We need a multirotor survey drone that carries a magnetometer over suspected minefields, so that clearance teams can map buried metal without walking in. The buyers are demining organisations and the university groups that work with them. Plan on 60 a year, with parts and bought-in items under €8,000 each. The sensor is fixed: a three-axis fluxgate, 58 x 25 x 25 mm, 80 g, with a 6 mm plug. It has to fly at least 2 m below the motors and batteries, within 50 mm of plumb under the craft, held steady and at a known angle. The sensor, whatever carries it and the logging gear may weigh 1.2 kg. We also want centimetre positioning, height above ground, a forward camera and a thermal camera.

It must take off and land on its own feet with nobody handling the sensor, climbing and touching down at up to 1 m/s. One foot may take 200 N in a bad landing. Aim for 20 minutes in the air. Teams already charge six-cell lithium packs, so run it at 22.2 V. Standing ready to fly it must fit a pickup bed space of 2.0 x 1.5 m, under 0.6 m high, and weigh no more than 9.5 kg so two people can lift it out easily. It will meet showers and dust. Somebody will knock the top antenna (20 N) and yank a battery lead (50 N). No rotor may start until the operator has armed it.

We're a small firm with the usual reach: lathes, mills and a router in house or nearby, 3D printing, sheet and tube work, and suppliers for moulding, casting, composites, circuit boards, rubber and finishing. Use whatever suits the numbers.

**Design reasoning**

**Getting the sensor two metres away, and back again**

The hard requirement is the 2 m. A sensor that far below the motors hangs well under the feet, yet the craft must stand on those feet in a 2.0 m space. A fixed boom pointing forward fails at once: the nearest motors sit some 0.37 m ahead of centre, so the sensor would be 2.4 m out, and it wouldn't be plumb. A sensor on a cord packs small, but a 2 m pendulum swings with a period of 2π√(2/9.81) = 2.8 s, and its angle is unknown. A winch or telescope adds a motor, its magnetic field and its cost.

I choose a two-link boom that opens by its own weight. The upper link is 1,087 mm from root pin to elbow, the lower about 1,270 mm from elbow to sensor. Folded, they lie one above the other and run out rearward from under the craft, with the lower link resting on the ground. As the craft climbs, the root swings 60 degrees down onto two rubber buffers, and the elbow opens 130 degrees onto a rubber pad. The elbow then hangs 958 mm below the root pin and 514 mm behind it; the lower link comes back 517 mm and down 1,161 mm. The sensor ends 2.04 m below foot level, 2.26 m below the motor bases and, before the rubber stops give, 18 mm from the centre line.

The elbow stops short of straight, so it always folds the same way. On landing the pod touches first, then the elbow meets the ground on two 26 mm rollers and runs outward. A wave spring of 90 N in each hinge takes up end play and gives about 0.25 N m of friction to damp the swing. A tilt sensor in the fluxgate shows when the boom has left its stops.

I rate the stops at 12 N m at the root and 6 N m at the elbow for a 1 m/s climb. The root buffers act 34 mm from the pin: 12 / 0.034 = 353 N, or 176 N each. The elbow pad acts at 20 mm: 6 / 0.020 = 300 N. The upper link has two 12 x 1 mm carbon tubes. Sharing 12 N m, each sees 6,000 x 6 / 527 = 68 MPa, which is modest for carbon. Their 10 mm bore passes the sensor plug. The boom has no steel: pins and bolts are titanium, inserts brass, springs beryllium copper, and the hinge pieces nylon.

**Four large rotors**

The width limit caps the disc area. With 150 mm between tips in 1.5 m, four rotors could have 1.43 m² in all and six only 0.97 m². Hover power goes with the inverse root of area, so six would need about 21% more. They could survive a motor failure, which four do not; I choose four for the flight time and the cost. Whether the buyers can live with a craft that then falls, perhaps onto a mine, stays open until they have been asked. So that a falling craft can't reach anyone, the flight controller holds it below 10 m and 5 m/s, inside a fence 30 m from people, crew included, and stops all the motors if it leans past 60 degrees. A fall from 10 m takes √(2 x 10 / 9.81) = 1.4 s. If a gust and the last push of the rotors bring it to 10 m/s, it lands 14 m on; braking from 5 m/s at 2.5 m/s² can overrun the fence by another 5 m. That leaves 11 m for a tumble. These limits aren't in the model yet; they must be set and tried before release.

I take 23-inch propellers on motors 520 mm from the centre, which leaves 151 mm between neighbouring tips. My first mass budget is 7.3 kg, but the pieces add up to about 8.4 kg, so I use that: 82 N of weight. Each rotor gives 40 N, so four lift 160 / 82 = 1.95 times the weight. Direct-drive outrunners of 210 rpm/V suit 22.2 V. Hover needs about 0.6 N m against a rating of 0.9; full throttle needs 1.2 N m, which is the peak rating, so it is for bursts only. On full packs it would draw 31 A and reach 31 x 0.045 = 1.4 N m, which is too much, so the flight controller has still to be set to cap it.

Two 10 Ah packs lie on top, one each side of the cover. I estimate 40 A in hover, so 80% of 20 Ah lasts 16 / 40 = 0.4 h, or 24 minutes.

Each arm is a 25 x 1 mm aluminium tube. At the outer clamp, full thrust gives 40 N x 370 mm = 14.8 N m and 14,800 x 12.5 / 5,438 = 34 MPa; even tripled at the edge of a screw hole, that stays well below yield. Carbon would save about 30 g an arm, and I leave that saving for the cost. A screw at each end clocks the tube, so that the rotors stay upright. The motor mount is a milled pot with the speed controller inside, screwed to a lid that cools it in the downwash.

**Frame, legs and the bad landing**

Two 1.5 mm plates of 7075, 38 mm apart, clamp the arms in split blocks. Carbon plates of 2 mm would save roughly 70 g each before holes, but laser-cut aluminium is the cheaper piece, and the mass limit allows it.

Each pair of legs is held between two 2 mm plates leaning 31 degrees outward, hung from the frame by two milled hangers. The feet stand 500 x 469 mm apart. The legs are 16 x 1 mm carbon tube, with a bonded nylon plug where the bolts squeeze them.

One-foot landings are this layout's weak point. The foot is 234 mm from the middle of its pair, and the hangers are only 38 mm apart. If they took the load as simple supports, one would see 200 x (234 + 19) / 38 = 1.3 kN up and the other 1.1 kN down, all passing into thin plates. A solid side panel between the hangers, screwed to both plates, resists that twist. My estimates still disagree: one puts first yield in the centre plates and battery tray near 120 N, another shows 200 N carried with margin. Thicker plates would add mass everywhere, so the centre plates and trays must be strengthened where they yield, to carry 200 N for at most 0.3 kg more, which leaves 24 x (8.4 / 8.7)^1.5 = 23 minutes in the air. Where the extra material goes, and how thick, has still to be worked out, and the model doesn't have it yet. A drop test on one foot must confirm it before release.

**Housings, wiring and weather**

There are 25 different nylon shapes. At 60 craft a year moulds would never pay, so they are sintered nylon powder. That lets me put bosses, cable ways and louvres where they are needed; hinge bores are reamed afterwards, and screws go into brass inserts. Clamps, mounts and hangers are milled because they carry threads and clamping loads. The hinge bushes are turned acetal.

Packs plug into two sockets in the front wall, each followed by a 70 A fuse. A board between the plates feeds each arm through a 35 A fuse. Throttle signals pass a gate on that board, worked by a latch that the arming switch sets; it powers up safe, and an open switch contact changes nothing in flight. The sensor cable runs inside the boom with an open loop at each hinge. The logging board and computer hang in a box under the frame on silicone dampers. Below that, the laser altimeter is tilted 4 degrees outward: over 2.1 m that moves the beam 147 mm, enough to miss the pod.

The positioning antenna stands on a 14 mm carbon mast that folds forward for packing. A 20 N knock at its tip, 228 mm above the hinge, puts 20 x 228 / 48 = 95 N on the thumb screw that locks it.

Collars round the roof's cable ways, sloping louvres and drains in the motor pots are meant to deal with rain. No housing is fully sealed.

**Building and servicing it**

The lower plate comes first, with fuses, lower clamps, board and walls. Finished arms drop in, then the upper clamps, leg pairs and upper plate. Shelf, trays and cover go on top; the payload box and its lid, with the boom bracket, go underneath. The boom is pinned on next, then the propellers, and the batteries last: with the packs plugged in any sooner, somebody would be screwing propellers to a live craft. Two hatches under the avionics shelf reach the fuses and board. Each motor pot's lid comes down 50 mm on its leads, so a controller can be unplugged.

**Against the brief**

- Sensor 2 m below motors and batteries: met, 2.26 m to the motor bases. Plumb within 50 mm: to be tested. The stops' geometry gives 18 mm, but each 0.5 mm that the root buffers give under the boom's weight moves the sensor 0.5 / 34 x 2,118 = 31 mm, and each degree that the craft leans moves it 2,261 x tan 1° = 39 mm. The give of the stops and the lean at survey speed and in wind must be worked out first, then the stops reset and the speed and wind limited to suit.
- Held steady at a known angle: to be tested in flight.
- Payload 1.2 kg: to be weighed. I estimate 0.61 kg for the boom and sensor, leaving 0.59 kg for the box and its contents.
- Positioning, height and both cameras: all fitted; centimetre accuracy to be tested.
- Hands-off take-off and landing at 1 m/s: to be tested, especially on rough grass, where the rollers may catch; if they do, they must be made larger.
- 200 N on one foot: not met by the lower estimate, 120 N; to be tested once strengthened; the weakest point.
- 20 minutes: to be tested, 23 by estimate with the stronger plates and trays.
- 22.2 V six-cell packs: met.
- 2.0 x 1.5 x 0.6 m: met, 1.80 x 1.32 x 0.52 m.
- 9.5 kg: to be weighed. The summed 8.4 kg and up to 0.3 kg of strengthening make 8.7 kg.
- Showers and dust: to be tested; it is shielded, not sealed.
- Antenna knock and lead pull: to be tested.
- No start before arming: provided by the latch, to be tested.
- 60 a year: met; no piece that we make needs a mould or die.
- €8,000: not costed; every piece must be priced and the sum compared with the limit before release. Printed housings, aluminium plates and arms, stock tubes and an unpowered boom serve it.

Two smaller matters remain. The arm fuse holders don't snap into the 2 mm board, so their soldered pins hold them. Their rating also needs checking against bursts of 31 A on full packs.

design.py (build123d, millimetres) builds the pieces and their assembly, and ends with product, the parts list, where each made piece names the folder of its shop programs. Its other words: bodies: what moves as one, the first standing still; joins: how the copies of a body hold; joints: a tree, each at 0 in the pose drawn; after: joints that move first; holds_by: the pair that keeps a setting, or hand, or load; lifted: off the floor for this move; stops: copies that meet at the end of a range; cables: drawn only; order: each copy with the way it comes from, and how far; show: about six seconds of the product at work; comes_out: pulls right out; yearly: how many are made in a year; spec: the ratings, loads, sizes and flows of such a product; drives: what moves each axis; tools: tool points with their payload; balances: it walks, flies, swims or balances. Part 1 of 4:

FILE: design.py
"""Mine-survey quadcopter with a magnetometer on a folding boom. The plug wall faces -y, the boom's elbow +y."""
import functools
import math

from build123d import *


UP, DOWN, RIGHT, LEFT, BACK, FRONT = (0, 0, 1), (0, 0, -1), (1, 0, 0), (-1, 0, 0), (0, 1, 0), (0, -1, 0)
SIDES = (1, -1)
M3_HOLE, M4_HOLE, HEAD_ROOM = 3.4, 4.5, 6.2
INSERT_D, INSERT_L, INSERT_HOLE, BOSS_D, CLINCH_HOLE = 4, 5, 7.5, 9, 4.2

# Centre frame
ARM_Z = 210
FRAME, CORNER = 129, 98  # half width, and where the corner faces begin
PLATE_T, BAY_H, WALL_T = 1.5, 38, 2.5
BAY_Z = ARM_Z - BAY_H / 2
BELLY_Z, ROOF_Z, DECK_Z = BAY_Z - PLATE_T, BAY_Z + BAY_H, BAY_Z + BAY_H + PLATE_T
PEG_LINE, PEG_D, PEG_L, POST_D = 124, 3, 1.4, 7
WALL_PEG_X, CORNER_PEG_Y = 85, (46, 75)  # the peg holes keep clear of the leg hangers
PANEL_T, PANEL_SCREW_Y = 12, 9  # a side panel is a solid web, screwed to both plates between its hangers, against the twist of a landing on one foot
WALL_SCREW_X, WALL_FLANGE = 28, 9  # the plug wall is flanged, and screwed beside each socket
SPACER_X, SPACER_Y, SPACER_AF, SPACER_THREAD = 68, 36, 5.5, 11
HATCHES = ((0, -70.5, 52, 41), (0, 0, 66, 76))  # in the upper plate, over the main fuses and the power board; the shelf is their lid
BELLY_WINDOWS = ((0, -34, 24, 22), *[(s * x, y, w, l) for s in SIDES for x, y, w, l in ((50, 0, 48, 50), (36, 56, 30, 28))])  # in the lower plate, above the box
WAY_Y, WAY_D, WAY_HOLE, GROMMET_LIP = 58, 20, 25, 1.5  # cable ways through the plates, each with a grommet
LEAD_HOLE, LEAD_D, LEAD_HOLE_D = (105, 50), 12, 17  # for the receiver's antenna lead
PLUG_WAY = (12, 5.5)  # a slot that passes the 10 x 4.5 plug of a unit's lead
FUSE_Y, FUSE_SIZE, FUSE_STUDS, FUSE_SCREW = (-81, -61), (50, 18, 14), 30, 7.5  # MIDI fuse, ISO 8820-5: M5 studs at 30
SOCKET_X, SOCKET_SCREW, SOCKET_W, SOCKET_H, XT90_PITCH = 52, 15.5, 22, 12, 11  # XT90E panel socket
TAG_D, TAG_W, TAG_OUT, TAG_DROP = 21, 7, 25, 5
SWITCH_X, SWITCH_GUARD = 45, (26, 20)  # the gap between the guard's cheeks, and how far they stand out

# Arms
ARM_ANGLES = (45, 135, 225, 315)
MOTOR_R = 520
ARM_D, ARM_WALL, ARM_IN, ARM_L = 25, 1, 96, 377
CLAMP_R, CLAMP_W, CLAMP_L, CLAMP_SCREW, CLAMP_GAP = (103, 145), 40, 10, 16, 0.6
CLIP_R, CLIP_L, CLIP_D, CLIP_SCREW, CLIP_LUG = 240, 24, 29, 18, 5.5
CLIP_RIB = (-8.5, -13)
HORN_L, HORN_SOCKET, DIPOLE_D, DIPOLE_L = 45, 8, 5, 70  # the control antenna stands square to the arm, a quarter wave clear of it

# Motor mount: its origin is where the arm's axis meets the motor's
MOTOR_D, MOTOR_H, MOTOR_Z, MOTOR_PCD = 71, 33, 12, 25
POT_TOP, POT_BOTTOM, POT_BEVEL, POT_ROOM_R, POT_CEILING, POT_BOSS_D = 10, -13, 3, 33, 7, 34
NECK_X, NECK_W, NECK_FILLET = -42, 46, 12
SLEEVE_X, SLEEVE_D, SLEEVE_BORE, SLEEVE_FILLET = -87, 33, 25.1, 5.5
SLEEVE_FLOOR = ARM_IN + ARM_L - MOTOR_R
SEAT_D, LUG_H, LUG_SEAT, LUG_Y, LUG_X = 6, 14, 5, 19, (-78, -65)
SLIT_W, SLIT_END = 1.5, -53
KEY_X, KEY_SEAT = -70, -16  # the screw that clocks the mount on its arm
FEED_D, FEED_BORE, PHASE_X, PHASE_D, PHASE_WIRE, PHASE_R = 12, 9, -24, 10, 2.5, 2.2
DRAIN_R, DRAIN_D = 28, 3
LID_D, LID_T, LID_SCREW_R, LOBE_R, LOBE_FILLET, LOBE_THREAD = 71, 1.5, 31, 4, 4.5, 9
LAMP_X, LAMP_D = 20, 10
ESC_X, ESC_SIZE, ESC_PAD_T, ESC_SCREW = -7, (38, 32, 13), 1, 12
ESC_FACE, ESC_SOCKET_Z, BULLET_PITCH, BULLET_D, BULLET_L = -2, 9.5, 5.5, 3.5, 9  # five 3.5 mm bullet sockets

# Propellers
HUB_Z, HUB_H, HUB_L, HUB_W, HUB_SCREW, HUB_SEAT, BLADE_PIVOT, BLADE_Z = 35, 15, 57, 18, 6, 10, 19.5, 8.5
# radius, chord, pitch angle, thickness, height of the leading edge, how far it leads
BLADE = ((25, 13, 3, 5, 0.3, 6.5), (40, 18, 12, 4.5, 2, 9), (58, 33, 19, 4.2, 2.8, 14), (77, 49, 21, 4.2, 2.8, 18), (100, 49, 17, 4, 2.3, 19), (140, 45, 13, 3.5, 1.2, 18),
         (190, 38, 10, 2.9, 0, 15), (240, 29, 8, 2.2, -1.5, 10), (275, 20, 7, 1.6, -2.8, 4), (292, 9, 6, 1, -3.8, -3))
ROTOR_ANGLES = (20, 212, 233, 281)

# Legs: in the plane of a pair, u runs along the frame, v down the slope and w outward; s runs along a leg and t across it
LEAN, SPLAY = 31, 45
LEG_D, LEG_WALL, LEG_TOP, LEG_L, FOOT_R = 16, 1, 54, 270, 9
FOOT_S = (ARM_Z - FOOT_R) / math.cos(math.radians(LEAN)) / math.cos(math.radians(SPLAY))
LEG_BOLTS, LEG_PLUG_L, GLUE_GAP = (64, 93, 122), 90, 0.1
HANGER_Y, HANGER_T, HANGER_IN, HANGER_END, HANGER_SCREW, HANGER_THREAD = 19, 8, 112, 63, 119, 11
HANGER_BOLTS, HANGER_SPARE, HANGER_SPARE_DEPTH = (37, 47, 57), 22, 6
LEG_PLATE_T = 2
LEG_PLATE = ((52, 33, 3), (100, 81, 4), (87, 94, 4), (68, 94, 4), (52, 78, 4))
TIE_HOLES = ((0, 47), (36, 72), (-36, 72), (12, 72), (-12, 72))
CARRIER_S, CARRIER_T, CARRIER_THICK, CARRIER_BOLTS, CARRIER_BOLT_T, CARRIER_RIB = (84, 185), (9.5, 58), 3.5, (90, 108), 14, 27
AERIAL_S, AERIAL_T, AERIAL_SIZE, AERIAL_SCREW = 136, 42, (88, 34, 9), 25
TIE_S, RING_S, LOOP_S = 190, 297, 320

# Cover, mast and receivers
COVER_BASE, COVER_TOP, COVER_H, COVER_SKIRT, COVER_WALL = (84, 208, 16), (66, 190, 12), 59, 3, 1.8
COVER_SCREW_X, COVER_SCREW_Z, COVER_SEAT, COVER_PAD = 25, 13, 99.5, 97
COVER_REAR_X = 21  # the rear screws stand closer, so that the compass fits one way round
COLLAR_H, COLLAR_T, COAX_WAY = 1.5, 1.2, 8  # collars keep the roof's water out of its cable ways
TOP_Z = DECK_Z + COVER_H
MAST_Y, MAST_D, MAST_WALL, MAST_L, MAST_FLOOR = -63, 14, 1, 160, 3
MAST_SOCKET, MAST_ROOF, MAST_FOLD, MAST_TOE, SPRING_GAP = 14.4, 5, 90, 6.5, 0.4
MAST_HINGE_Y, MAST_HINGE_Z, MAST_HINGE_W, KNUCKLE_D, MAST_LOCK_Y, MAST_TAIL_T = -20, 6, 25, 9, 28, 4
CONE_H, CONE_D, CONE_BORE, ANTENNA_H, ANTENNA_TIP = 17, 33, 12, 66, 27.5
CONE_Z = TOP_Z + MAST_FLOOR + MAST_L - CONE_BORE
SMA_D, SMA_PITCH, SMA_AF, SMA_HEX, SMA_WALL, SMA_L, SMA_MATE = 6.35, 0.706, 8, 2.5, 2.5, 11.5, 5.5  # SMA bulkhead jack, 1/4-36 UNS
SMA_MOUTH, ANTENNA_GAP = SMA_L - SMA_MATE - SMA_WALL, 0.3  # an antenna seats on its jack, clear of the nut and the wall
DISC_Y, DISC_D, DISC_H, PEDESTAL_H, PEDESTAL_SCREW, DISC_SCREW = 30, 68, 16, 23, 8, 13
SHELF_W, SHELF_T, SHELF_SCREW = 76, 2.5, (32, 80)
MODULE_Y, MODULE_SIZE, MODULE_SCREW, MODULE_EAR = 81, (32, 24, 12), 21, 2
FC_SIZE, FC_PAD_T = (44, 84, 14), 4
SHELF_Z, MODULE_SEAT = DECK_Z + SHELF_T, DECK_Z + INSERT_HOLE

# Batteries
PACK_X, PACK_Y, PACK_SIZE, PACK_R, PACK_END = 78, -6, (66, 168, 51), 5, 7
TRAY_H, TRAY_LIP, TRAY_SEAT, GRIP_T = 7, 3, 3, 1
PACK_Z = DECK_Z + TRAY_H + GRIP_T
STRAP_Y, STRAP_W, STRAP_T, STRAP_Z = 12, 25, 1.5, 3
GRIP_SIZE, KEY_WAY = (56, 30), 6  # a key reaches the inner clamp bolts through pad and tray

# Boards
BOARD_POST, BOARD_HOLES, BOARD_CORNERS, BOARD_T = 6, 30.5, ((58, 22), (32, 48)), 2  # 30.5 mm stack pattern
BOARD_Z = BAY_Z + BOARD_POST
BOARD_TOP = BOARD_Z + BOARD_T
BATTERY_PAD_X, BATTERY_PAD_Y = 5, (-27, -41)  # plus, minus
XT60_R, XT60_PIN_R, XT60_SIZE, XT60_PITCH = 40, 42, (32, 16, 8), 7.2
ARM_FUSE_R = 35.5
SIGNAL_PADS = ((51, 12), (-51, 12), (-51, -12), (51, -12))
FC_PAD, PAYLOAD_PAD, ARMING_PAD = (0, 43), (-17, 43), (17, 43)
LOGGER_X, LOGGER_SIZE, LOGGER_HOLES, LOGGER_T = 29, (50, 76, 3), (42, 68), 1.6
LOGGER_SENSOR_PAD, LOGGER_HOST_PAD = (0, -31), (0, 31)
COMPUTER_X, COMPUTER_SIZE, COMPUTER_HOLES = -32, (56, 85, 3), (49, 58)

# Payload box
DAMPER_D, DAMPER_SHEET, DAMPER_T, SLEEVE_OD, WASHER_T = 12, 3.5, 3, 6, 0.8  # squeezed 14% by a post that takes the screw's load
BOX_POST_AF, BOX_POST_STUD, CHIMNEY = 5, 8, (18.5, 16, 6)  # the chimney rises into the frame's grommet
BOX_W, BOX_L, BOX_H, BOX_WALL, BOX_R, BOX_BOSS = 155, 150, 63, 2, 2, 5
BOX_TOP = BELLY_Z - DAMPER_T
BOX_Z = BOX_TOP - BOX_H
CEILING_Z, LID_Z = BOX_TOP - BOX_WALL, BOX_Z - PLATE_T
LID_SCREWS = [(s * 71, y) for s in SIDES for y in (-46, 10, 68.5)]  # the front pair lies behind the thermal camera
PORT_Z, PORT_X, PORT_D, PLUG_Y, VENT_Y, VENT_Z = 173, 40, 12, -22, 53, 143
RELIEF = (20, 84, 140)  # where a clip grips the sensor cable
LABEL_SIZE, LABEL_Z, LABEL_DEPTH = (74, 28, 4), 147, 1.5
WHIP_OUT, WHIP_L, WHIP_DROOP = 20, 124, 8
NOSE_X, NOSE_Y, NOSE_SIZE, NOSE_WALL, NOSE_SCREWS = 10, -47, (60, 45, 53), 2, ((-24, -16.5), (24, 16.5))
NOSE_Z = LID_Z - NOSE_SIZE[2]
LIDAR_X, LIDAR_SIZE, LIDAR_SCREW = 20, (40, 43, 14), 13
LIDAR_TILT = 4  # outward, so that the beam passes the hanging pod by 150
EYE_X, EYE_Z, EYE_W = 29, 82, 15
CAN_X, CAN_Y, CAN_Z, CAN_D, CAN_L, CAN_SCREW, CAN_ARM_SCREW, CAN_BORE, CAN_WALL = 57, -62, 77, 30, 20, 8, 5, 24.4, 2.5

# Boom
ROOT_Y, ROOT_Z, ROOT_RANGE = 22, 79, (-60, 3)
ELBOW_Y, ELBOW_Z, ELBOW_RANGE = 1108, 45, (0, 130)
ROD_D, ROD_WALL, ROD_SOCKET = 12, 1, 12.4
PIN_D, PIN_HOLE, PIN_HEAD, PIN_HEAD_HOLE, PIN_THREAD, CAP_SINK = 5.95, 6, 9.95, 10, 9, 6.72
# A wave spring under the left cap draws the pin's shoulder and the left cheek against the bush flanges; the right cheek and both caps stay clear
CHEEK_GAP, CAP_GAP, WAVE_D, WAVE_BORE, WAVE_H = 0.5, 0.4, 16, 11, 3.1
BUSH_D, BUSH_SEAT, BUSH_L, BUSH_FLANGE, BUSH_FLANGE_T, BUSH_BORE = 8, 8.08, 6, 22, 1.5, 6.05  # the bore closes to 6.0 when pressed in
BRACKET_W, BRACKET_BACK, BRACKET_STEP, ROOT_R, BRACKET_SCREWS = 56, 50, 14, 13, ((-20, -6), (20, -6), (-20, 42), (20, 42))
YOKE_IN = BRACKET_W / 2 + BUSH_FLANGE_T
TAIL_ANGLE, TAIL_R, TAIL_FACE, BUFFER_D, BUFFER_L, BUFFER_SEAT = 205, 34, 5, 12, 15, 3  # the yoke's tails land on two buffers
YOKE_W, YOKE_BAR, YOKE_BAR_T, YOKE_END, ROOT_CAP_D, CAP_T = 88, (17, 40), 12, 58, 24, 3
ROD_X, ROD_START, ROD_L, ROD_V = 37, 28, 1035, 1.68  # the rods close in by ROD_V degrees toward the elbow
BUMPER_Y, BUMPER_H = 33, 3
FORK_W, TONGUE_W, ELBOW_CAP_D, HEEL_R, HEEL_ANGLE = 32, 14, 11, 26, -40
FORK_IN = TONGUE_W / 2 + BUSH_FLANGE_T
FORK_FRONT, FORK_CHIN, FORK_NOSE, FORK_BOLT, FORK_PORT, FORK_SEAT, FORK_PAD = -36, -21, -70, (-30, 20), -46, 1, 7
PAD_SIZE, PAD_FREE, PAD_HOLE = (12, 11), 9, 3.2  # the rubber pad that the tongue's heel lands on
CABLE_WAY, POD_PLUG_D, POD_PLUG_L = 8, 6, 16  # the sensor cable's small plug passes through the whole boom
TUBE_Z, TUBE_Y, TUBE_L = 13, 66, 990
TONGUE_NOSE, TONGUE_SOCKET_W = -96, 20
ROLLER_Y, ROLLER_X, ROLLER_W, ROLLER_BORE, AXLE_D, AXLE_L = -46, 12, 7.5, 4.1, 3.97, 8  # the elbow rolls away on these as the craft lands
POD_W, POD_BEVEL, POD_WALL, POD_TAIL = 34, (8, 11), 2, 116
POD = ((-182, 163, 0), (-182, 70, 110), (-118, 0, 30), (84, 0, 0), (POD_TAIL, 2, 0), (POD_TAIL, 25, 0), (70, 41, 90), (-93, 41, 50), (-137, 103, 140), (-137, 163, 0), (-151, 182, 0), (-168, 182, 0))
POD_SCREWS, POD_SEAT = ((-162, 173), (-170, 97), (-132, 29), (-81, 34), (-34, 8), (45, 13)), 5
POD_HOLE = 3.8  # takes up the scatter between two printed shells
SENSOR_Y, SENSOR_Z, SENSOR_W, SENSOR_L, SENSOR_PAD_SEAT = -159.5, 134, 25, 58, 14.6


# ---- Drawing aids ----

def toward(at, way):
    """A place whose z axis points the given way."""
    return Location(Plane(origin=at, z_dir=way))


def peg(at, way, d, length, mode=Mode.ADD):
    add(Solid.make_cylinder(d / 2, length, Plane(origin=at, z_dir=way)), mode=mode)


def bore(at, way, d, depth):
    peg(at, way, d, depth, Mode.SUBTRACT)


def drilled(at, way, d, depth):
    """A blind hole that ends in a drill's point."""
    bore(at, way, d, depth)
    add(Solid.make_cone(d / 2, 0, 0.3 * d, Plane(origin=Vector(at) + Vector(way) * depth, z_dir=way)), mode=Mode.SUBTRACT)


def lead_in(at, way, d, size=0.5):
    add(Solid.make_cone(d / 2 + size, d / 2, size, Plane(origin=at, z_dir=way)), mode=Mode.SUBTRACT)


def block(x, y, z, mode=Mode.ADD):
    """A box between two values on each axis."""
    (x0, x1), (y0, y1), (z0, z1) = sorted(x), sorted(y), sorted(z)
    add(Solid.make_box(x1 - x0, y1 - y0, z1 - z0, Plane((x0, y0, z0))), mode=mode)


def span(size, middle=0):
    return middle - size / 2, middle + size / 2


def polar(r, angle):
    return r * math.cos(math.radians(angle)), r * math.sin(math.radians(angle))


def turned(x, y, angle):
    return tuple(Vector(x, y).rotate(Axis.Z, angle))[:2]


def corners(w, l):
    return [(sx * w / 2, sy * l / 2) for sx in SIDES for sy in SIDES]


def outline(points):
    """A face through corners (x, y) or (x, y, radius)."""
    spots, runs, edges = [Vector(p[0], p[1]) for p in points], [], []
    for k, p in enumerate(spots):
        r = points[k][2] if len(points[k]) > 2 else 0
        a, b = (spots[k - 1] - p).normalized(), (spots[(k + 1) % len(spots)] - p).normalized()
        half = math.acos(a.dot(b)) / 2
        runs.append((p + a * (r / math.tan(half)), p + (a + b).normalized() * (r / math.sin(half) - r), p + b * (r / math.tan(half))) if r else (p,))
    for k, run in enumerate(runs):
        if (run[0] - runs[k - 1][-1]).length > 1e-6:
            edges.append(Edge.make_line(runs[k - 1][-1], run[0]))
        if len(run) == 3:
            edges.append(Edge.make_three_point_arc(*run))
    return Face(Wire(edges))


def octagon(half, corner, r):
    return outline([(*turned(half, s * corner, a), r) for a in range(0, 360, 90) for s in (-1, 1)])


def lathe(points):
    """A body of revolution about z from (radius, z) corners."""
    with BuildPart() as body:
        with BuildSketch(Plane.XZ):
            add(outline(points))
        revolve(axis=Axis.Z)
    return body.part


def tube(d, wall, length, holes=()):
    """A tube along x, with holes (x, diameter, through both walls) drilled upward."""
    with BuildPart() as body:
        with BuildSketch(Plane.YZ):
            Circle(d / 2)
            Circle(d / 2 - wall, mode=Mode.SUBTRACT)
        extrude(amount=length)
        for x, hole, through in holes:
            bore((x, 0, -d), UP, hole, 2 * d if through else d)
    return body.part


def slab(w, l, t, r=0):
    with BuildPart() as body:
        with BuildSketch():
            RectangleRounded(w, l, r) if r else Rectangle(w, l)
        extrude(amount=t)
    return body.part


def ring(outer, inner, t):
    with BuildPart() as body:
        with BuildSketch():
            Circle(outer / 2)
            Circle(inner / 2, mode=Mode.SUBTRACT)
        extrude(amount=t)
    return body.part


def hexagon(af, t):
    with BuildPart() as body:
        with BuildSketch():
            RegularPolygon(af / 2, 6, major_radius=False)
        extrude(amount=t)
    return body.part


# ---- Centre frame ----

CLAMP_HOLES = [turned(r, s * CLAMP_SCREW, a) for a in ARM_ANGLES for r in CLAMP_R for s in SIDES]
ARM_KEYS = [polar(CLAMP_R[1], a) for a in ARM_ANGLES]
SPACERS = corners(2 * SPACER_X, 2 * SPACER_Y)
HANGER_HOLES = corners(2 * HANGER_SCREW, 2 * HANGER_Y)
FRONT_SCREWS = (-WALL_SCREW_X, 0, WALL_SCREW_X)
FRONT_HOLES, REAR_HOLES = [(x, -PEG_LINE) for x in FRONT_SCREWS], [(0, PEG_LINE)]
PANEL_HOLES = [[(side * PEG_LINE, s * PANEL_SCREW_Y) for s in SIDES] for side in SIDES]
WALL_HOLES = FRONT_HOLES + REAR_HOLES + PANEL_HOLES[0] + PANEL_HOLES[1]
PEG_HOLES = corners(2 * WALL_PEG_X, 2 * PEG_LINE) + [(s * PEG_LINE, 0) for s in SIDES] + [p for y in CORNER_PEG_Y for p in corners(2 * PEG_LINE, 2 * y)]
MODULE_HOLES = corners(2 * MODULE_SCREW, 2 * MODULE_Y)
SHELF_HOLES = corners(2 * SHELF_SCREW[0], 2 * SHELF_SCREW[1])
STACK_HOLES = corners(BOARD_HOLES, BOARD_HOLES)
FUSE_HOLES = [(s * FUSE_SCREW, y) for y in FUSE_Y for s in SIDES]


def centre_plate(screws, ways, windows):
    with BuildPart() as plate:
        with BuildSketch():
            add(octagon(FRAME, CORNER, 2))
            for places, d in ((CLAMP_HOLES + SPACERS + WALL_HOLES + PEG_HOLES + screws, M3_HOLE), (HANGER_HOLES, M4_HOLE), *ways):
                with Locations(*places):
                    Circle(d / 2, mode=Mode.SUBTRACT)
            for x, y, w, l in windows:
                with Locations((x, y)):
                    RectangleRounded(w, l, 6, mode=Mode.SUBTRACT)
        extrude(amount=PLATE_T)
    return plate.part


def make_lower_plate():
    return centre_plate(STACK_HOLES + FUSE_HOLES + ARM_KEYS, [([(0, WAY_Y)], WAY_HOLE), ([LEAD_HOLE], LEAD_HOLE_D)], BELLY_WINDOWS)


def make_upper_plate():
    return centre_plate([], [([(0, WAY_Y)], WAY_HOLE), (SHELF_HOLES, CLINCH_HOLE)], HATCHES)


def pegged_post(x, y):
    """A post between the plates, with a locating peg into each."""
    peg((x, y, -BAY_H / 2), UP, POST_D, BAY_H)
    for s in SIDES:
        peg((x, y, s * BAY_H / 2), (0, 0, s), PEG_D, PEG_L - 0.5)
        add(Solid.make_cone(PEG_D / 2, PEG_D / 2 - 0.5, 0.5, Plane((x, y, s * (BAY_H / 2 + PEG_L - 0.5)), z_dir=(0, 0, s))))


def end_wall(screws, flange=0):
    with BuildPart() as wall:
        block(span(2 * CORNER - 0.2), (-FRAME, WALL_T - FRAME), span(BAY_H))
        for s in SIDES:
            pegged_post(s * WALL_PEG_X, -PEG_LINE)
            if flange:
                block(span(2 * WALL_PEG_X), (-FRAME, flange - FRAME), (s * (BAY_H / 2 - WALL_T), s * BAY_H / 2))
        for x in screws:
            peg((x, -PEG_LINE, -BAY_H / 2), UP, BOSS_D, BAY_H)
            for s in SIDES:
                bore((x, -PEG_LINE, s * BAY_H / 2), (0, 0, -s), INSERT_D, INSERT_HOLE)
    return wall.part


SOCKET_SCREWS = [s * SOCKET_X + k * SOCKET_SCREW for s in SIDES for k in SIDES]


def make_front_wall():
    with BuildPart() as wall:
        add(end_wall(FRONT_SCREWS, WALL_FLANGE))
        for x in SOCKET_SCREWS:  # a web takes the plug's pull from each screw to both flanges
            block(span(3, x), (-FRAME, INSERT_HOLE - FRAME), span(BAY_H))
            peg((x, -FRAME, 0), BACK, 8, INSERT_HOLE)
            bore((x, -FRAME, 0), BACK, INSERT_D, INSERT_HOLE)
        with BuildSketch(Plane.XZ.offset(FRAME)):
            with Locations(*[(s * SOCKET_X, 0) for s in SIDES]):
                RectangleRounded(SOCKET_W + 0.4, SOCKET_H + 0.4, 2)
        extrude(amount=-WALL_FLANGE, mode=Mode.SUBTRACT)
    return wall.part


def make_rear_wall():
    (gap, out), deep = SWITCH_GUARD, 6
    with BuildPart() as wall:
        add(end_wall([0]))
        bore((-SWITCH_X, -FRAME, 0), BACK, 6.2, WALL_T)
        for s in SIDES:  # the switch's guard
            with BuildSketch(Plane.YZ.offset(s * gap / 2 - SWITCH_X)):
                add(outline([(-FRAME, -15), (-FRAME, 15), (-FRAME - out, 10, 5), (-FRAME - out, -10, 5)]))
            extrude(amount=3 * s)
        block((17, 77), (-FRAME, deep - FRAME), span(BAY_H - 2))
        with BuildSketch(Plane.YZ.offset(20)):  # louvres for the power board, which slope down to the outside
            for z in range(-15, 7, 7):
                add(outline([(-FRAME, z), (deep - FRAME, z + deep), (deep - FRAME, z + deep + 4), (-FRAME, z + 4)]))
        extrude(amount=54, mode=Mode.SUBTRACT)
    return wall.part


def make_corner_cover():
    end, slant = HANGER_Y + HANGER_T / 2 + 0.2, WALL_T * math.sqrt(2)
    face, out = (FRAME + CORNER) / 2, Vector(1, -1, 0).normalized()
    with BuildPart() as cover:
        with BuildSketch(Plane.XY.offset(-BAY_H / 2)):
            add(outline([(CORNER, -FRAME), (FRAME, -CORNER, 2), (FRAME, -end), (FRAME - WALL_T, -end), (FRAME - WALL_T, slant - WALL_T - CORNER), (CORNER, slant - FRAME)]))
        extrude(amount=BAY_H)
        add(toward((face, -face, 0), out) * lathe([(0, -1), (16.5, -1), (16.5, 1.5), (15, 3), (0, 3)]))
        bore(Vector(face, -face, 0) - out * 3, out, ARM_D + 0.4, 7)
        for y in CORNER_PEG_Y:
            pegged_post(PEG_LINE, -y)
    return cover.part


def make_side_panel():
    with BuildPart() as panel:
        block((FRAME - PANEL_T, FRAME), span(2 * HANGER_Y - HANGER_T - 0.4), span(BAY_H))
        chamfer(panel.edges().filter_by(Axis.Z), 0.5)
        pegged_post(PEG_LINE, 0)
        bore((FRAME, 0, 2), LEFT, 10, PANEL_T)
        for x, y in PANEL_HOLES[0]:
            for s in SIDES:
                bore((x, y, s * BAY_H / 2), (0, 0, -s), INSERT_D, INSERT_HOLE)
    return panel.part


def make_lower_clamp():
    with BuildPart() as clamp:
        with BuildSketch():
            add(clamp_section())
        extrude(amount=CLAMP_L / 2, both=True)
        for x in (-CLAMP_SCREW, 0, CLAMP_SCREW):
            bore((x, 0, 0), FRONT, 3, BAY_H / 2)  # M3; the middle one takes the screw that clocks the arm
    return clamp.part


def make_upper_clamp():
    with BuildPart() as clamp:
        with BuildSketch():
            add(clamp_section())
        extrude(amount=CLAMP_L / 2, both=True)
        for s in SIDES:
            bore((s * CLAMP_SCREW, 0, 0), FRONT, M3_HOLE, BAY_H / 2)
    return clamp.part


def clamp_section():
    """Half of a split clamp: the tube's axis is the origin, and the halves stay CLAMP_GAP apart, so that they squeeze it."""
    with BuildSketch() as section:
        add(outline([(-CLAMP_W / 2, -CLAMP_GAP / 2, 0.5), (-CLAMP_W / 2, -BAY_H / 2, 0.5), (CLAMP_W / 2, -BAY_H / 2, 0.5), (CLAMP_W / 2, -CLAMP_GAP / 2, 0.5)]))
        Circle(ARM_D / 2, mode=Mode.SUBTRACT)
        chamfer([v for v in section.vertices() if abs(math.hypot(v.X, v.Y) - ARM_D / 2) < 0.01], 0.5)
    return section.sketch


def make_spacer():
    with BuildPart() as spacer:
        add(hexagon(SPACER_AF, BAY_H))
        bore((0, 0, 0), UP, 3, SPACER_THREAD)  # M3
        bore((0, 0, BAY_H), DOWN, 3, SPACER_THREAD)
    return spacer.part


def board_outline():
    quarter = [*BOARD_CORNERS, *[(-x, y) for x, y in BOARD_CORNERS[::-1]]]
    return outline(quarter + [(-x, -y) for x, y in quarter])


def make_power_board():
    with BuildPart() as board:
        with BuildSketch():
            add(board_outline())
            for spots, d in ((STACK_HOLES, 3.2), ([(s * BATTERY_PAD_X, y) for s in SIDES for y in BATTERY_PAD_Y], 4.4),
                             ([turned(XT60_PIN_R, s * XT60_PITCH / 2, a) for a in ARM_ANGLES for s in SIDES], 2.7), ([polar(ARM_FUSE_R, a) for a in ARM_ANGLES], 2.4)):
                with Locations(*spots):
                    Circle(d / 2, mode=Mode.SUBTRACT)
        extrude(amount=BOARD_T)
    return board.part


def make_arm_plug():
    """A mated XT60 pair; its board half is soldered in."""
    l, w, h = XT60_SIZE
    with BuildPart() as plug:
        with BuildSketch(Plane.YZ):
            add(outline([(-w / 2, 0), (w / 2 - 2, 0), (w / 2, 2), (w / 2, h - 2), (w / 2 - 2, h), (-w / 2, h)]))
        extrude(amount=l)
        block((20, 28), span(10), (h - 0.6, h), Mode.SUBTRACT)
    return plug.part


def make_main_fuse():
    l, w, h = FUSE_SIZE
    with BuildPart() as fuse:
        add(slab(l, w, 8, 2))
        block(span(FUSE_STUDS), span(12), (8, h - 1))
        for s in SIDES:
            add(Pos(s * FUSE_STUDS / 2, 0, 8) * slab(14, w, h - 8, 2))  # caps over the studs
            bore((s * FUSE_SCREW, 0, 0), UP, 3, 6.5)  # M3
    return fuse.part


def make_battery_socket():
    with BuildPart() as socket:
        add(slab(41, 17, 3, 2))
        add(Pos(0, 0, -10) * slab(SOCKET_W, SOCKET_H, 10, 2))
        block(span(19), span(9), (-5, 3), Mode.SUBTRACT)
        for s in SIDES:
            bore((s * SOCKET_SCREW, 0, 0), UP, M3_HOLE, 3)
    return socket.part


def make_battery_plug():
    with BuildPart() as plug:
        add(slab(22, 11.5, 17, 2.5))
        block(span(19.06), span(9.06), (-7, 0))  # the contacts grip
        for s in SIDES:
            peg((s * XT90_PITCH / 2, 0, 17), UP, 8, 4)
            block(span(14), (s * 5.2, s * 6), (4, 12), Mode.SUBTRACT)
    return plug.part


def make_lead_tag():
    return ring(TAG_D + 0.8, TAG_D, TAG_W)


def make_arming_switch():
    with BuildPart() as switch:
        block(span(13), span(8), (-10, 0))
        block(span(10), span(0.8), (-15, -10))
        peg((0, 0, 0), UP, 6, 8)
        peg((0, 0, 8), UP, 3, 5)
        peg((0, 0, 13), UP, 5, 7)  # the lever is pulled out before it moves
    return switch.part


# ---- Arms and drives ----

ARM_HOLES = [(CLAMP_R[1] - ARM_IN, 3.2, False), (MOTOR_R + KEY_X - ARM_IN, 3.2, False)]


def make_arm():
    return tube(ARM_D, ARM_WALL, ARM_L, ARM_HOLES)


def make_arm_bush():  # keeps the wires off the tube's edge
    r = ARM_D / 2 - ARM_WALL + 0.2
    return lathe([(9, -2, 1), (ARM_D / 2, -2), (ARM_D / 2, 0), (r, 0), (r, 3), (r - 0.8, 4), (9, 4)])


MOTOR_SCREWS = [polar(MOTOR_PCD / 2, a) for a in range(45, 360, 90)]
MOUNT_LID_SCREWS = [polar(LID_SCREW_R, a) for a in range(0, 360, 120)]
LUG_SCREWS = [(x, s * LUG_Y) for x in LUG_X for s in SIDES]
ESC_SCREWS = [(ESC_X, s * ESC_SCREW) for s in SIDES]
BULLETS = [k * BULLET_PITCH for k in range(-2, 3)]  # the supply's two, then the three phases
PHASES = [polar(PHASE_R, a) for a in range(0, 360, 120)]


def mount_plan(start):
    with BuildSketch() as plan:
        Circle(MOTOR_D / 2)
        Rectangle(-start, NECK_W, align=(Align.MAX, Align.CENTER))
        fillet([v for v in plan.vertices() if start + 1 < v.X < 0], NECK_FILLET)
    return plan.sketch


def mount_sleeve():
    with BuildSketch() as section:
        Circle(SLEEVE_D / 2)
        Rectangle(NECK_W, LUG_H)
        fillet([v for v in section.vertices() if abs(v.X) < NECK_W / 2 - 1 and abs(v.Y) > 1], SLEEVE_FILLET)
    return section.sketch


def mount_room():
    with BuildSketch() as room:
        Circle(POT_ROOM_R)
        with Locations(*MOUNT_LID_SCREWS):
            Circle(LOBE_R, mode=Mode.SUBTRACT)
        fillet([v for v in room.vertices() if abs(math.hypot(v.X, v.Y) - POT_ROOM_R) < 0.01], LOBE_FILLET)
    return room.sketch


def make_motor_mount():
    with BuildPart() as mount:
        with BuildSketch(Plane.XY.offset(POT_BOTTOM)):
            add(mount_plan(NECK_X))
        extrude(amount=POT_TOP - POT_BOTTOM)
        chamfer([e for e in mount.edges().group_by(Axis.Z)[-1] if e.center().X > NECK_X + 0.1], POT_BEVEL)
        peg((0, 0, POT_TOP), UP, POT_BOSS_D, MOTOR_Z - POT_TOP)
        with BuildSketch(Plane.YZ.offset(SLEEVE_X)):
            add(mount_sleeve())
        extrude(amount=NECK_X - SLEEVE_X)
        with BuildSketch(Plane.XZ):  # the sleeve runs out into the neck
            for z, s in ((POT_TOP, 1), (POT_BOTTOM, -1)):
                add(outline([(NECK_X, z), (NECK_X, z + s * 8), (NECK_X - 8, z + s * 8)]))
        extrude(amount=NECK_W, both=True, mode=Mode.SUBTRACT)
        with BuildSketch(Plane.XY.offset(POT_BOTTOM)):
            add(mount_room())
        extrude(amount=POT_CEILING - POT_BOTTOM, mode=Mode.SUBTRACT)
        bore((SLEEVE_X, 0, 0), RIGHT, SLEEVE_BORE, SLEEVE_FLOOR - SLEEVE_X)
        lead_in((SLEEVE_X, 0, 0), RIGHT, SLEEVE_BORE)
        bore((SLEEVE_FLOOR, 0, 0), RIGHT, FEED_D, 20)
        block((SLEEVE_X, SLIT_END), span(NECK_W), span(SLIT_W), Mode.SUBTRACT)
        for x, y in LUG_SCREWS:
            bore((x, y, LUG_SEAT), UP, SEAT_D, SLEEVE_D)
            bore((x, y, 0), UP, M3_HOLE, LUG_SEAT)
            bore((x, y, 0), DOWN, 3, SLEEVE_D)  # M3
        bore((KEY_X, 0, KEY_SEAT), DOWN, SEAT_D, 1)
        bore((KEY_X, 0, 0), DOWN, 3, SLEEVE_D)  # M3
        for x, y in MOTOR_SCREWS:
            bore((x, y, MOTOR_Z), DOWN, M4_HOLE, MOTOR_Z)
        bore((PHASE_X, 0, MOTOR_Z), DOWN, PHASE_D, MOTOR_Z - POT_CEILING)
        for x, y in MOUNT_LID_SCREWS:
            drilled((x, y, POT_BOTTOM), UP, 3, LOBE_THREAD)  # M3
    return mount.part


def make_mount_lid():
    with BuildPart() as lid:
        with BuildSketch():
            Circle(LID_D / 2)
            with Locations(*MOUNT_LID_SCREWS, *ESC_SCREWS):
                Circle(M3_HOLE / 2, mode=Mode.SUBTRACT)
            with PolarLocations(DRAIN_R, 3, 60):
                Circle(DRAIN_D / 2, mode=Mode.SUBTRACT)
            with Locations((LAMP_X, 0)):
                Circle(LAMP_D / 2 + 0.1, mode=Mode.SUBTRACT)
        extrude(amount=LID_T)
    return lid.part


def make_lamp():
    return lathe([(0, -LID_T - 1.5), (LAMP_D / 2, -LID_T - 1.5, 1.2), (LAMP_D / 2, 0), (6.5, 0), (6.5, 4), (0, 4)])


def make_speed_controller():
    l, w, h = ESC_SIZE
    with BuildPart() as esc:
        add(slab(l, w, 6, 2))
        block((ESC_FACE - 10, ESC_FACE), span(w - 3), (6, h))
        for y in BULLETS:
            bore((ESC_FACE, y, ESC_SOCKET_Z), LEFT, BULLET_D, 7)
        for s in SIDES:
            peg((0, s * ESC_SCREW, 0), DOWN, 6, ESC_PAD_T)
            bore((0, s * ESC_SCREW, -ESC_PAD_T), UP, 3, 5.5)  # M3
    return esc.part


def make_bullet_plug():
    r = BULLET_D / 2 + 0.02  # the contact's leaves grip
    return lathe([(0, -6), (r - 0.5, -6), (r, -5.5), (r, 0), (2.5, 0), (2.5, BULLET_L, 0.5), (0, BULLET_L)])


def make_feed_bush():  # lines the hole from the arm into the pot
    r, bore_r = FEED_D / 2 + 0.15, FEED_BORE / 2
    return lathe([(bore_r, -1.5, 0.7), (r + 1.5, -1.5), (r + 1.5, 0), (r, 0), (r, 14.5), (r - 0.5, 15), (bore_r, 15, 0.7)])


def make_phase_grommet():  # seals the pot's ceiling round the three leads; the hole squeezes it by 9% and the motor's base by 13%
    r, rim, t, top = PHASE_D / 2 + 0.5, PHASE_D / 2 + GROMMET_LIP, POT_TOP - POT_CEILING, MOTOR_Z - POT_CEILING + 0.3
    with BuildPart() as grommet:
        add(lathe([(0, -1), (r - 1, -1), (r, 0), (r, t), (rim, t), (rim, top), (0, top)]))
        for x, y in PHASES:
            bore((x, y, -1), UP, PHASE_WIRE, top + 1)
    return grommet.part


def cooling_slots(*heights):
    for z in heights:
        with Locations((0, 0, z)), PolarLocations(MOTOR_D / 2, 12):
            Box(4, 11, 1.3, mode=Mode.SUBTRACT)


def make_motor_base():
    r = MOTOR_D / 2
    with BuildPart() as base:
        add(lathe([(8, 0), (r - 0.8, 0), (r, 0.8), (r, 7), (r - 1.2, 7), (r - 1.2, 1.2), (16, 1.2), (16, 7.5), (10, 7.5), (10, 26), (8, 26), (8, 21), (7, 21), (7, 7), (8, 7)]))
        cooling_slots(2.7, 5.1)
        for x, y in MOTOR_SCREWS:
            bore((x, y, 0), UP, 4, 6.5)  # M4
        bore((PHASE_X, 0, 0), UP, PHASE_D, 1.2)
    return base.part


@functools.cache
def make_motor_core():  # 24 slots
    with BuildPart() as core:
        with BuildSketch(Plane.XY.offset(11.5)):
            Circle(18.5)
            with PolarLocations(24, 24):
                Rectangle(12, 2.8)
            with PolarLocations(30.1, 24):
                Rectangle(1.4, 6.4)
            Circle(10, mode=Mode.SUBTRACT)
        extrude(amount=10)
    return core.part


def make_motor_winding():
    with BuildPart() as winding:
        with BuildSketch(Plane.XY.offset(9)):
            with PolarLocations(0, 24):
                add(outline([(19.5, -2.3), (29, -3.5), (29, 3.5), (19.5, 2.3)]))
        extrude(amount=15)
        add(Pos(0, 0, 8) * ring(50, 42, 1))
        add(make_motor_core(), mode=Mode.SUBTRACT)
    return winding.part


def make_motor_magnets():  # 28 poles in a steel ring
    with BuildPart() as rotor:
        add(Pos(0, 0, 7.5) * ring(MOTOR_D, MOTOR_D - 4, 19))
        with Locations((0, 0, 16.5)), PolarLocations(32.5, 28):
            Box(2.2, 5.6, 11)
    return rotor.part


def make_motor_bell():
    r = MOTOR_D / 2
    with BuildPart() as bell:
        add(lathe([(0, 0.8), (5, 0.8), (5, 2), (4, 2), (4, 26), (5.2, 26), (5.2, 27), (11, 27), (11, MOTOR_H - 1.5), (r - 1.2, MOTOR_H - 1.5), (r - 1.2, 26.5), (r, 26.5), (r, MOTOR_H - 0.5),
                   (r - 0.5, MOTOR_H), (13, MOTOR_H), (11, HUB_Z), (2, HUB_Z), (2, HUB_Z + 3.5), (1.5, HUB_Z + 4), (0, HUB_Z + 4)]))
        cooling_slots(28, 30.4)
        with Locations((0, 0, MOTOR_H)), PolarLocations(23.5, 6):
            Cylinder(7.5, 4, mode=Mode.SUBTRACT)
        for s in SIDES:
            bore((s * HUB_SCREW, 0, HUB_Z), DOWN, 3, 7.5)  # M3 at 12 mm, with a 4 mm pilot
    return bell.part


def blade_section(r, chord, pitch, thick, rise, lead):
    stations = (0, 0.04, 0.15, 0.35, 0.6, 0.82, 1)
    half = (0, 0.26, 0.45, 0.5, 0.38, 0.21, 0.3 / thick)
    spot = lambda f, h: Vector(r, lead, rise + BLADE_Z) + Vector(0, -f * chord, h * thick + 0.12 * chord * f * (1 - f)).rotate(Axis.X, pitch)
    points = [spot(f, h) for f, h in zip(stations, half)][::-1] + [spot(f, -h) for f, h in zip(stations, half)][1:]
    return Wire([Edge.make_spline(points, parameters=list(range(len(points)))), Edge.make_line(points[-1], points[0])])


@functools.cache
def make_propeller_ccw():
    blade = Solid.make_loft([blade_section(*row) for row in BLADE])
    with BuildPart() as propeller:
        for z, t in ((0, 4.5), (HUB_H - 3, 3)):
            with BuildSketch(Plane.XY.offset(z)):
                SlotOverall(HUB_L, HUB_W)
            extrude(amount=t)
        block(span(19), span(HUB_W - 2), (0, HUB_H))
        for s in SIDES:
            peg((s * BLADE_PIVOT, 0, 5), UP, 19, 6.6)  # blade root
            peg((s * BLADE_PIVOT, 0, 0), UP, 12, HUB_H)
            peg((s * BLADE_PIVOT, 0, 0), UP, 7, HUB_H + 0.8)
        add([blade, blade.rotate(Axis.Z, 180)])
        bore((0, 0, 0), UP, 4.05, HUB_H)
        for s in SIDES:
            bore((s * HUB_SCREW, 0, 0), UP, 3.2, HUB_H)
            bore((s * HUB_SCREW, 0, HUB_SEAT), UP, 6, HUB_H)
    return propeller.part


def make_propeller_cw():
    return mirror(make_propeller_ccw(), Plane.XZ)


def make_arm_clip():
    floor = HORN_L - HORN_SOCKET
    with BuildPart() as clip:
        with BuildSketch(Plane.YZ):
            Circle(CLIP_D / 2)
            with Locations(CLIP_RIB):
                Circle(3.8)
        extrude(amount=CLIP_L / 2, both=True)
        block(span(12), (-CLIP_SCREW - 4, 0), span(2 * CLIP_LUG))
        peg((0, 0, 0), BACK, DIPOLE_D + 4, HORN_L)
        bore((-CLIP_L / 2, 0, 0), RIGHT, ARM_D + 0.1, CLIP_L)
        block(span(CLIP_L), (-CLIP_SCREW - 4, 0), span(1.5), Mode.SUBTRACT)
        bore((0, -CLIP_SCREW, -CLIP_D), UP, M3_HOLE, 2 * CLIP_D)
        bore((0, floor, 0), BACK, DIPOLE_D + 0.4, HORN_SOCKET)
        lead_in((0, HORN_L, 0), FRONT, DIPOLE_D + 0.4, 0.4)
        block(span(3.6), (floor - 18, floor), (-DIPOLE_D, 1.8), Mode.SUBTRACT)  # the lead's way out
    return clip.part


# ---- Legs ----

def leg_spot(s, t, side):
    """(u, -v) of a place on the leg toward that side."""
    return turned(s, -side * t, side * SPLAY - 90)


def slope_spot(v, w):
    """(x, z) from the arm's height at the frame's centre."""
    x, z = turned(w, -v, LEAN)
    return FRAME + x, z


RIB_BOLTS = [(s * HANGER_Y, -v) for s in SIDES for v in HANGER_BOLTS]
TUBE_BOLTS = [leg_spot(s, 0, side) for side in SIDES for s in LEG_BOLTS]


def carrier_bolts(side):
    return [leg_spot(s, CARRIER_BOLT_T, side) for s in CARRIER_BOLTS]


def make_leg_plate():
    with BuildPart() as plate:
        with BuildSketch():
            add(outline([(u, -v, r) for u, v, r in LEG_PLATE] + [(-u, -v, r) for u, v, r in LEG_PLATE[::-1]]))
            with Locations(*RIB_BOLTS, *TUBE_BOLTS, *carrier_bolts(1), *carrier_bolts(-1)):
                Circle(M3_HOLE / 2, mode=Mode.SUBTRACT)
            with Locations(*[(u, -v) for u, v in TIE_HOLES]):
                Circle(1.25, mode=Mode.SUBTRACT)
        extrude(amount=LEG_PLATE_T)
    return plate.part


def hanger_section():
    w, tan, cos = LEG_D / 2, math.tan(math.radians(LEAN)), math.cos(math.radians(LEAN))
    edge = lambda z, w: FRAME - z * tan + w / cos
    return outline([(HANGER_IN, BAY_H / 2, 1), (HANGER_IN, -BAY_H / 2, 1), (edge(-BAY_H / 2, -w), -BAY_H / 2, 3.2), (*slope_spot(HANGER_END, -w), 1), (*slope_spot(HANGER_END, w), 1), (edge(BAY_H / 2, w), BAY_H / 2, 1)])


def make_leg_hanger():
    inward = (*turned(-1, 0, LEAN), 0)
    with BuildPart() as hanger:
        with BuildSketch():
            add(hanger_section())
        extrude(amount=HANGER_T / 2, both=True)
        for v in HANGER_BOLTS:
            bore((*slope_spot(v, LEG_D / 2), 0), inward, M3_HOLE, LEG_D)
        drilled((*slope_spot(HANGER_SPARE, LEG_D / 2), 0), inward, M3_HOLE, HANGER_SPARE_DEPTH)
        for s in SIDES:
            drilled((HANGER_SCREW, s * BAY_H / 2, 0), (0, -s, 0), 4, HANGER_THREAD)  # M4
    return hanger.part


LEG_HOLES = [(s - LEG_TOP, M3_HOLE, True) for s in LEG_BOLTS]


def make_leg():
    return tube(LEG_D, LEG_WALL, LEG_L, LEG_HOLES)


def make_leg_plug():  # bonded in, so that the bolts press on it and not on the tube's wall
    d = LEG_D - 2 * (LEG_WALL + GLUE_GAP)
    with BuildPart() as plug:
        peg((0, 0, 0), RIGHT, d, LEG_PLUG_L)
        chamfer(plug.edges().filter_by(GeomType.CIRCLE), 0.8)
        for s in LEG_BOLTS:
            bore((s - LEG_TOP, 0, -d), UP, 3.6, 2 * d)
    return plug.part


def make_foot():
    ball, stem = FOOT_S - LEG_TOP - LEG_L, LEG_D / 2 - LEG_WALL + 0.25
    with BuildPart() as foot:
        add(lathe([(0, -15), (stem - 1.25, -15), (stem, -13.5), (stem, 0), (LEG_D / 2, 0), (LEG_D / 2, ball), (0, ball)]))
        with Locations((0, 0, ball)):
            Sphere(FOOT_R)
        bore((0, 0, -15), UP, 6, 12)
    return foot.part

def make_right_carrier():
    (s0, s1), (t0, t1), w = CARRIER_S, CARRIER_T, LEG_D / 2
    root = CARRIER_BOLTS[1] + 6
    with BuildPart() as carrier:
        with BuildSketch(Plane.XY.offset(w - CARRIER_THICK)):
            add(outline([(s0, t0), (s1, t0, 3), (s1, t1, 5), (s0 + 8, t1, 5), (s0, t1 - 14)]))
        extrude(amount=CARRIER_THICK)
        block((s0, root), span(2 * (CARRIER_BOLT_T - t0), CARRIER_BOLT_T), span(LEG_D))
        with BuildSketch(Plane.XZ.offset(-CARRIER_RIB)):
            add(outline([(s0 + 6, -w), (root, -w), (root + 46, w - CARRIER_THICK), (s0 + 6, w - CARRIER_THICK)]))
        extrude(amount=2, both=True)
        for s in CARRIER_BOLTS:
            bore((s, CARRIER_BOLT_T, -w), UP, M3_HOLE, LEG_D)
        for s in SIDES:
            bore((AERIAL_S + s * AERIAL_SCREW, AERIAL_T, 0), UP, M3_HOLE, w)
    return carrier.part


def make_left_carrier():
    return mirror(make_right_carrier(), Plane.XZ)


def make_blade_antenna():
    l, w, h = AERIAL_SIZE
    with BuildPart() as antenna:
        add(slab(l, w, 3.5, 3))
        add(slab(l - 3, w - 3, h, 2.5))  # the radome steps in from its base
        chamfer(antenna.edges().group_by(Axis.Z)[-1], 1.5)
        for s in SIDES:
            bore((s * AERIAL_SCREW, 0, 0), UP, 3, 6)  # M3
    return antenna.part


def make_cable_tie():
    with BuildPart() as tie:
        add(ring(LEG_D + 2.4, LEG_D, 3.6))
        block((LEG_D / 2 + 0.5, LEG_D / 2 + 5), span(5), (-0.5, 4.1))
    return tie.part


def make_foot_loop():
    with BuildPart() as loop:
        add(ring(LEG_D + 2.4, LEG_D, 3))
        with Locations((LEG_D / 2 + 7.5, 0, 1.5)):
            Torus(6.3, 1.1)
    return loop.part


# ---- Cover, mast and avionics ----

COVER_SCREWS = [(sx * x, sy) for sx in SIDES for x, sy in ((COVER_REAR_X, 1), (COVER_SCREW_X, -1))]


def cover_body(inset):
    with BuildPart() as body:
        for (w, l, r), z in ((COVER_BASE, 0), (COVER_BASE, COVER_SKIRT), (COVER_TOP, COVER_H - inset)):
            with BuildSketch(Plane.XY.offset(z)):
                RectangleRounded(w - 2 * inset, l - 2 * inset, r - inset)
        loft(ruled=True)
        fillet(body.edges().group_by(Axis.Z)[-1], 6 - inset)
    return body.part


def plug_way(length, more=0):
    w, l = PLUG_WAY
    return slab(w + 2 * more, l + 2 * more, length, 1.5 + more)


def make_cover():
    hinge, lock, under = (0, MAST_Y + MAST_HINGE_Y, COVER_H + MAST_HINGE_Z), MAST_Y + MAST_LOCK_Y, COVER_H - COVER_WALL
    with BuildPart() as room:
        add(cover_body(COVER_WALL))
        for x, s in COVER_SCREWS:
            block(span(10, x), (s * COVER_PAD, s * COVER_BASE[1]), (0, COVER_SCREW_Z + 6), Mode.SUBTRACT)
        bore((0, lock, COVER_H), DOWN, BOSS_D, 9)
        block(span(COVER_BASE[0]), (-COVER_BASE[1], lock + 10), (COVER_H - MAST_ROOF, COVER_H), Mode.SUBTRACT)  # the roof is thick under the mast
    with BuildPart() as cover:
        add(cover_body(0))
        add(room.part, mode=Mode.SUBTRACT)
        for s in SIDES:  # knuckles of the mast's hinge
            peg((s * 6.3, *hinge[1:]), (s, 0, 0), KNUCKLE_D, MAST_HINGE_W / 2 - 6.3)
            block((s * 6.3, s * MAST_HINGE_W / 2), span(KNUCKLE_D - 2, hinge[1]), (under + 0.5, hinge[2]))
        bore((-MAST_HINGE_W, *hinge[1:]), RIGHT, M3_HOLE, 2 * MAST_HINGE_W)
        bore((0, lock, COVER_H), DOWN, INSERT_D, INSERT_HOLE)
        peg((0, MAST_Y, COVER_H), UP, COAX_WAY + 2 * COLLAR_T, COLLAR_H)
        bore((0, MAST_Y, COVER_H + COLLAR_H), DOWN, COAX_WAY, MAST_ROOF + COLLAR_H)
        add(Pos(0, DISC_Y, COVER_H) * plug_way(COLLAR_H, COLLAR_T))
        add(Pos(0, DISC_Y, under) * plug_way(COVER_WALL + COLLAR_H), mode=Mode.SUBTRACT)
        for s in SIDES:
            bore((0, DISC_Y + s * PEDESTAL_SCREW, COVER_H), DOWN, M3_HOLE, COVER_WALL)
        for x, s in COVER_SCREWS:
            bore((x, s * COVER_SEAT, COVER_SCREW_Z), (0, s, 0), 6.6, 6)
            bore((x, s * COVER_PAD, COVER_SCREW_Z), (0, s, 0), M3_HOLE, 6)
    return cover.part


def make_shelf():  # carries the avionics and the cover, and shuts both hatches
    with BuildPart() as shelf:
        add(slab(SHELF_W, 2 * COVER_PAD, SHELF_T, 8))
        for x, s in COVER_SCREWS:
            block(span(BOSS_D, x), (s * (COVER_PAD - 9), s * COVER_PAD), (0, COVER_SCREW_Z + 4.5))
            bore((x, s * COVER_PAD, COVER_SCREW_Z), (0, -s, 0), INSERT_D, INSERT_HOLE)
        for x, y in MODULE_HOLES:
            block((0, x), span(2, y), (0, INSERT_HOLE))
            peg((x, y, 0), UP, BOSS_D, INSERT_HOLE)
            bore((x, y, 0), UP, INSERT_D, INSERT_HOLE)
        for x, y in SHELF_HOLES:
            bore((x, y, 0), UP, M3_HOLE, SHELF_T)
        bore((0, WAY_Y, 0), UP, WAY_HOLE + 2 * GROMMET_LIP + 1, SHELF_T)
    return shelf.part


def make_flight_controller():
    w, l, h = FC_SIZE
    with BuildPart() as case:
        add(slab(w, l, h, 3))
        chamfer(case.edges().group_by(Axis.Z)[-1], 1)
        with BuildSketch(Plane.XY.offset(h)):
            RectangleRounded(38, 38, 3)
        extrude(amount=16)  # the damped and heated inertial unit
        for x in (-14, 14):
            for y in (-35, -26, 26, 35):
                block(span(10, x), span(4.5, y), (h - 3, h), Mode.SUBTRACT)
    return case.part


def make_module():
    """The RTK receiver and the radio come in the same size of case."""
    w, l, h = MODULE_SIZE
    with BuildPart() as case:
        add(slab(w, l, h, 2))
        chamfer(case.edges().group_by(Axis.Z)[-1], 0.8)
        add(slab(2 * MODULE_SCREW + 8, 10, MODULE_EAR, 3))
        for s in SIDES:
            bore((s * MODULE_SCREW, 0, 0), UP, M3_HOLE, MODULE_EAR)
    return case.part


def make_mast_foot():
    with BuildPart() as foot:
        add(slab(19, 19, 20, 3))
        chamfer(foot.edges().group_by(Axis.Z)[-1], 1)
        peg((-6, MAST_HINGE_Y, MAST_HINGE_Z), RIGHT, KNUCKLE_D, 12)
        block(span(12), (MAST_HINGE_Y, 0), span(KNUCKLE_D - 1, MAST_HINGE_Z))
        block(span(12), (MAST_HINGE_Y - MAST_HINGE_Z, MAST_HINGE_Y), (MAST_HINGE_Z, MAST_HINGE_Z + MAST_TOE))  # rests on the roof when folded
        with BuildSketch():
            add(outline([(-7, 0), (7, 0), (7, MAST_LOCK_Y + 8, 5), (-7, MAST_LOCK_Y + 8, 5)]))
        extrude(amount=MAST_TAIL_T)
        with BuildSketch(Plane.YZ):
            add(outline([(9, 0), (MAST_LOCK_Y - 8, 0), (MAST_LOCK_Y - 8, MAST_TAIL_T + 6), (9, 17)]))
        extrude(amount=2, both=True)
        bore((-6, MAST_HINGE_Y, MAST_HINGE_Z), RIGHT, M3_HOLE, 12)
        bore((0, MAST_LOCK_Y, 0), UP, M3_HOLE, MAST_TAIL_T)
        bore((0, 0, MAST_FLOOR), UP, MAST_SOCKET, 20)
        lead_in((0, 0, 20), DOWN, MAST_SOCKET, 0.4)
        bore((0, 0, 0), UP, COAX_WAY, MAST_FLOOR)
        bore((0, 0, 0), UP, COAX_WAY + 4 * COLLAR_T, COLLAR_H + 0.3)
    return foot.part


def make_mast():
    return tube(MAST_D, MAST_WALL, MAST_L)


def make_mast_cone():
    with BuildPart() as cone:
        add(lathe([(0, 0), (MAST_D / 2 + 1.5, 0), (CONE_D / 2, CONE_H - 2), (CONE_D / 2, CONE_H), (0, CONE_H)]))
        bore((0, 0, 0), UP, MAST_SOCKET, CONE_BORE)
        lead_in((0, 0, 0), UP, MAST_SOCKET, 0.4)
        with BuildSketch():
            RegularPolygon(SMA_AF / 2 + 0.15, 6, major_radius=False)
        extrude(amount=CONE_H - SMA_WALL, mode=Mode.SUBTRACT)
        bore((0, 0, 0), UP, 6.6, CONE_H)
    return cone.part


def make_sma_jack():
    with BuildPart() as jack:
        with BuildSketch():
            RegularPolygon(SMA_AF / 2, 6, major_radius=False)
        extrude(amount=-SMA_HEX)
        peg((0, 0, 0), UP, SMA_D, SMA_L)
        peg((0, 0, -SMA_HEX), DOWN, 4, 6)
    return jack.part


def make_helical_antenna():
    skirt = SMA_MOUTH - ANTENNA_GAP
    with BuildPart() as antenna:
        add(lathe([(0, 0), (CONE_D / 2, 0), (ANTENNA_TIP / 2, ANTENNA_H, 1.5), (0, ANTENNA_H)]))
        bore((0, 0, 0), UP, 12, skirt)  # the skirt covers the jack's nut
        bore((0, 0, skirt), UP, SMA_D, SMA_MATE)
    return antenna.part


def make_thumb_screw():  # DIN 464
    return lathe([(0, -10), (1.2, -10), (1.5, -9.7), (1.5, 0), (3.5, 0), (3.5, 9), (7, 10), (7, 13, 0.5), (0, 13)])


def make_pedestal():
    with BuildPart() as pedestal:
        for w, l, z in ((18, 26, 0), (16, 24, 7), (16, 25, 13), (17, 33, PEDESTAL_H - 3)):
            with BuildSketch(Plane.XY.offset(z)):
                RectangleRounded(w, l, 5)
        loft()
        add(lathe([(0, PEDESTAL_H - 3), (17.5, PEDESTAL_H - 3), (19, PEDESTAL_H - 1.5), (19, PEDESTAL_H), (0, PEDESTAL_H)]))
        add(plug_way(PEDESTAL_H), mode=Mode.SUBTRACT)
        add(plug_way(COLLAR_H + 0.3, COLLAR_T + 0.3), mode=Mode.SUBTRACT)
        block(span(5), (-18, -7), (10, PEDESTAL_H - 4), Mode.SUBTRACT)  # a blind recess marks the front
        for s in SIDES:
            bore((0, s * PEDESTAL_SCREW, 0), UP, INSERT_D, INSERT_HOLE)
            bore((s * DISC_SCREW, 0, PEDESTAL_H), DOWN, M3_HOLE, 3)
    return pedestal.part


def make_compass_disc():
    with BuildPart() as disc:
        add(lathe([(0, 0), (20, 0), (DISC_D / 2, 4, 1.5), (DISC_D / 2, 11, 2), (22, DISC_H, 20), (0, DISC_H)]))
        for s in SIDES:
            bore((s * DISC_SCREW, 0, 0), UP, 3, 6.5)  # M3
    return disc.part


# ---- Batteries ----

GRIP_Y, GRIP_BOLT_X = turned(CLAMP_R[0], CLAMP_SCREW, 45)  # a pad lies over each of these clamp bolts
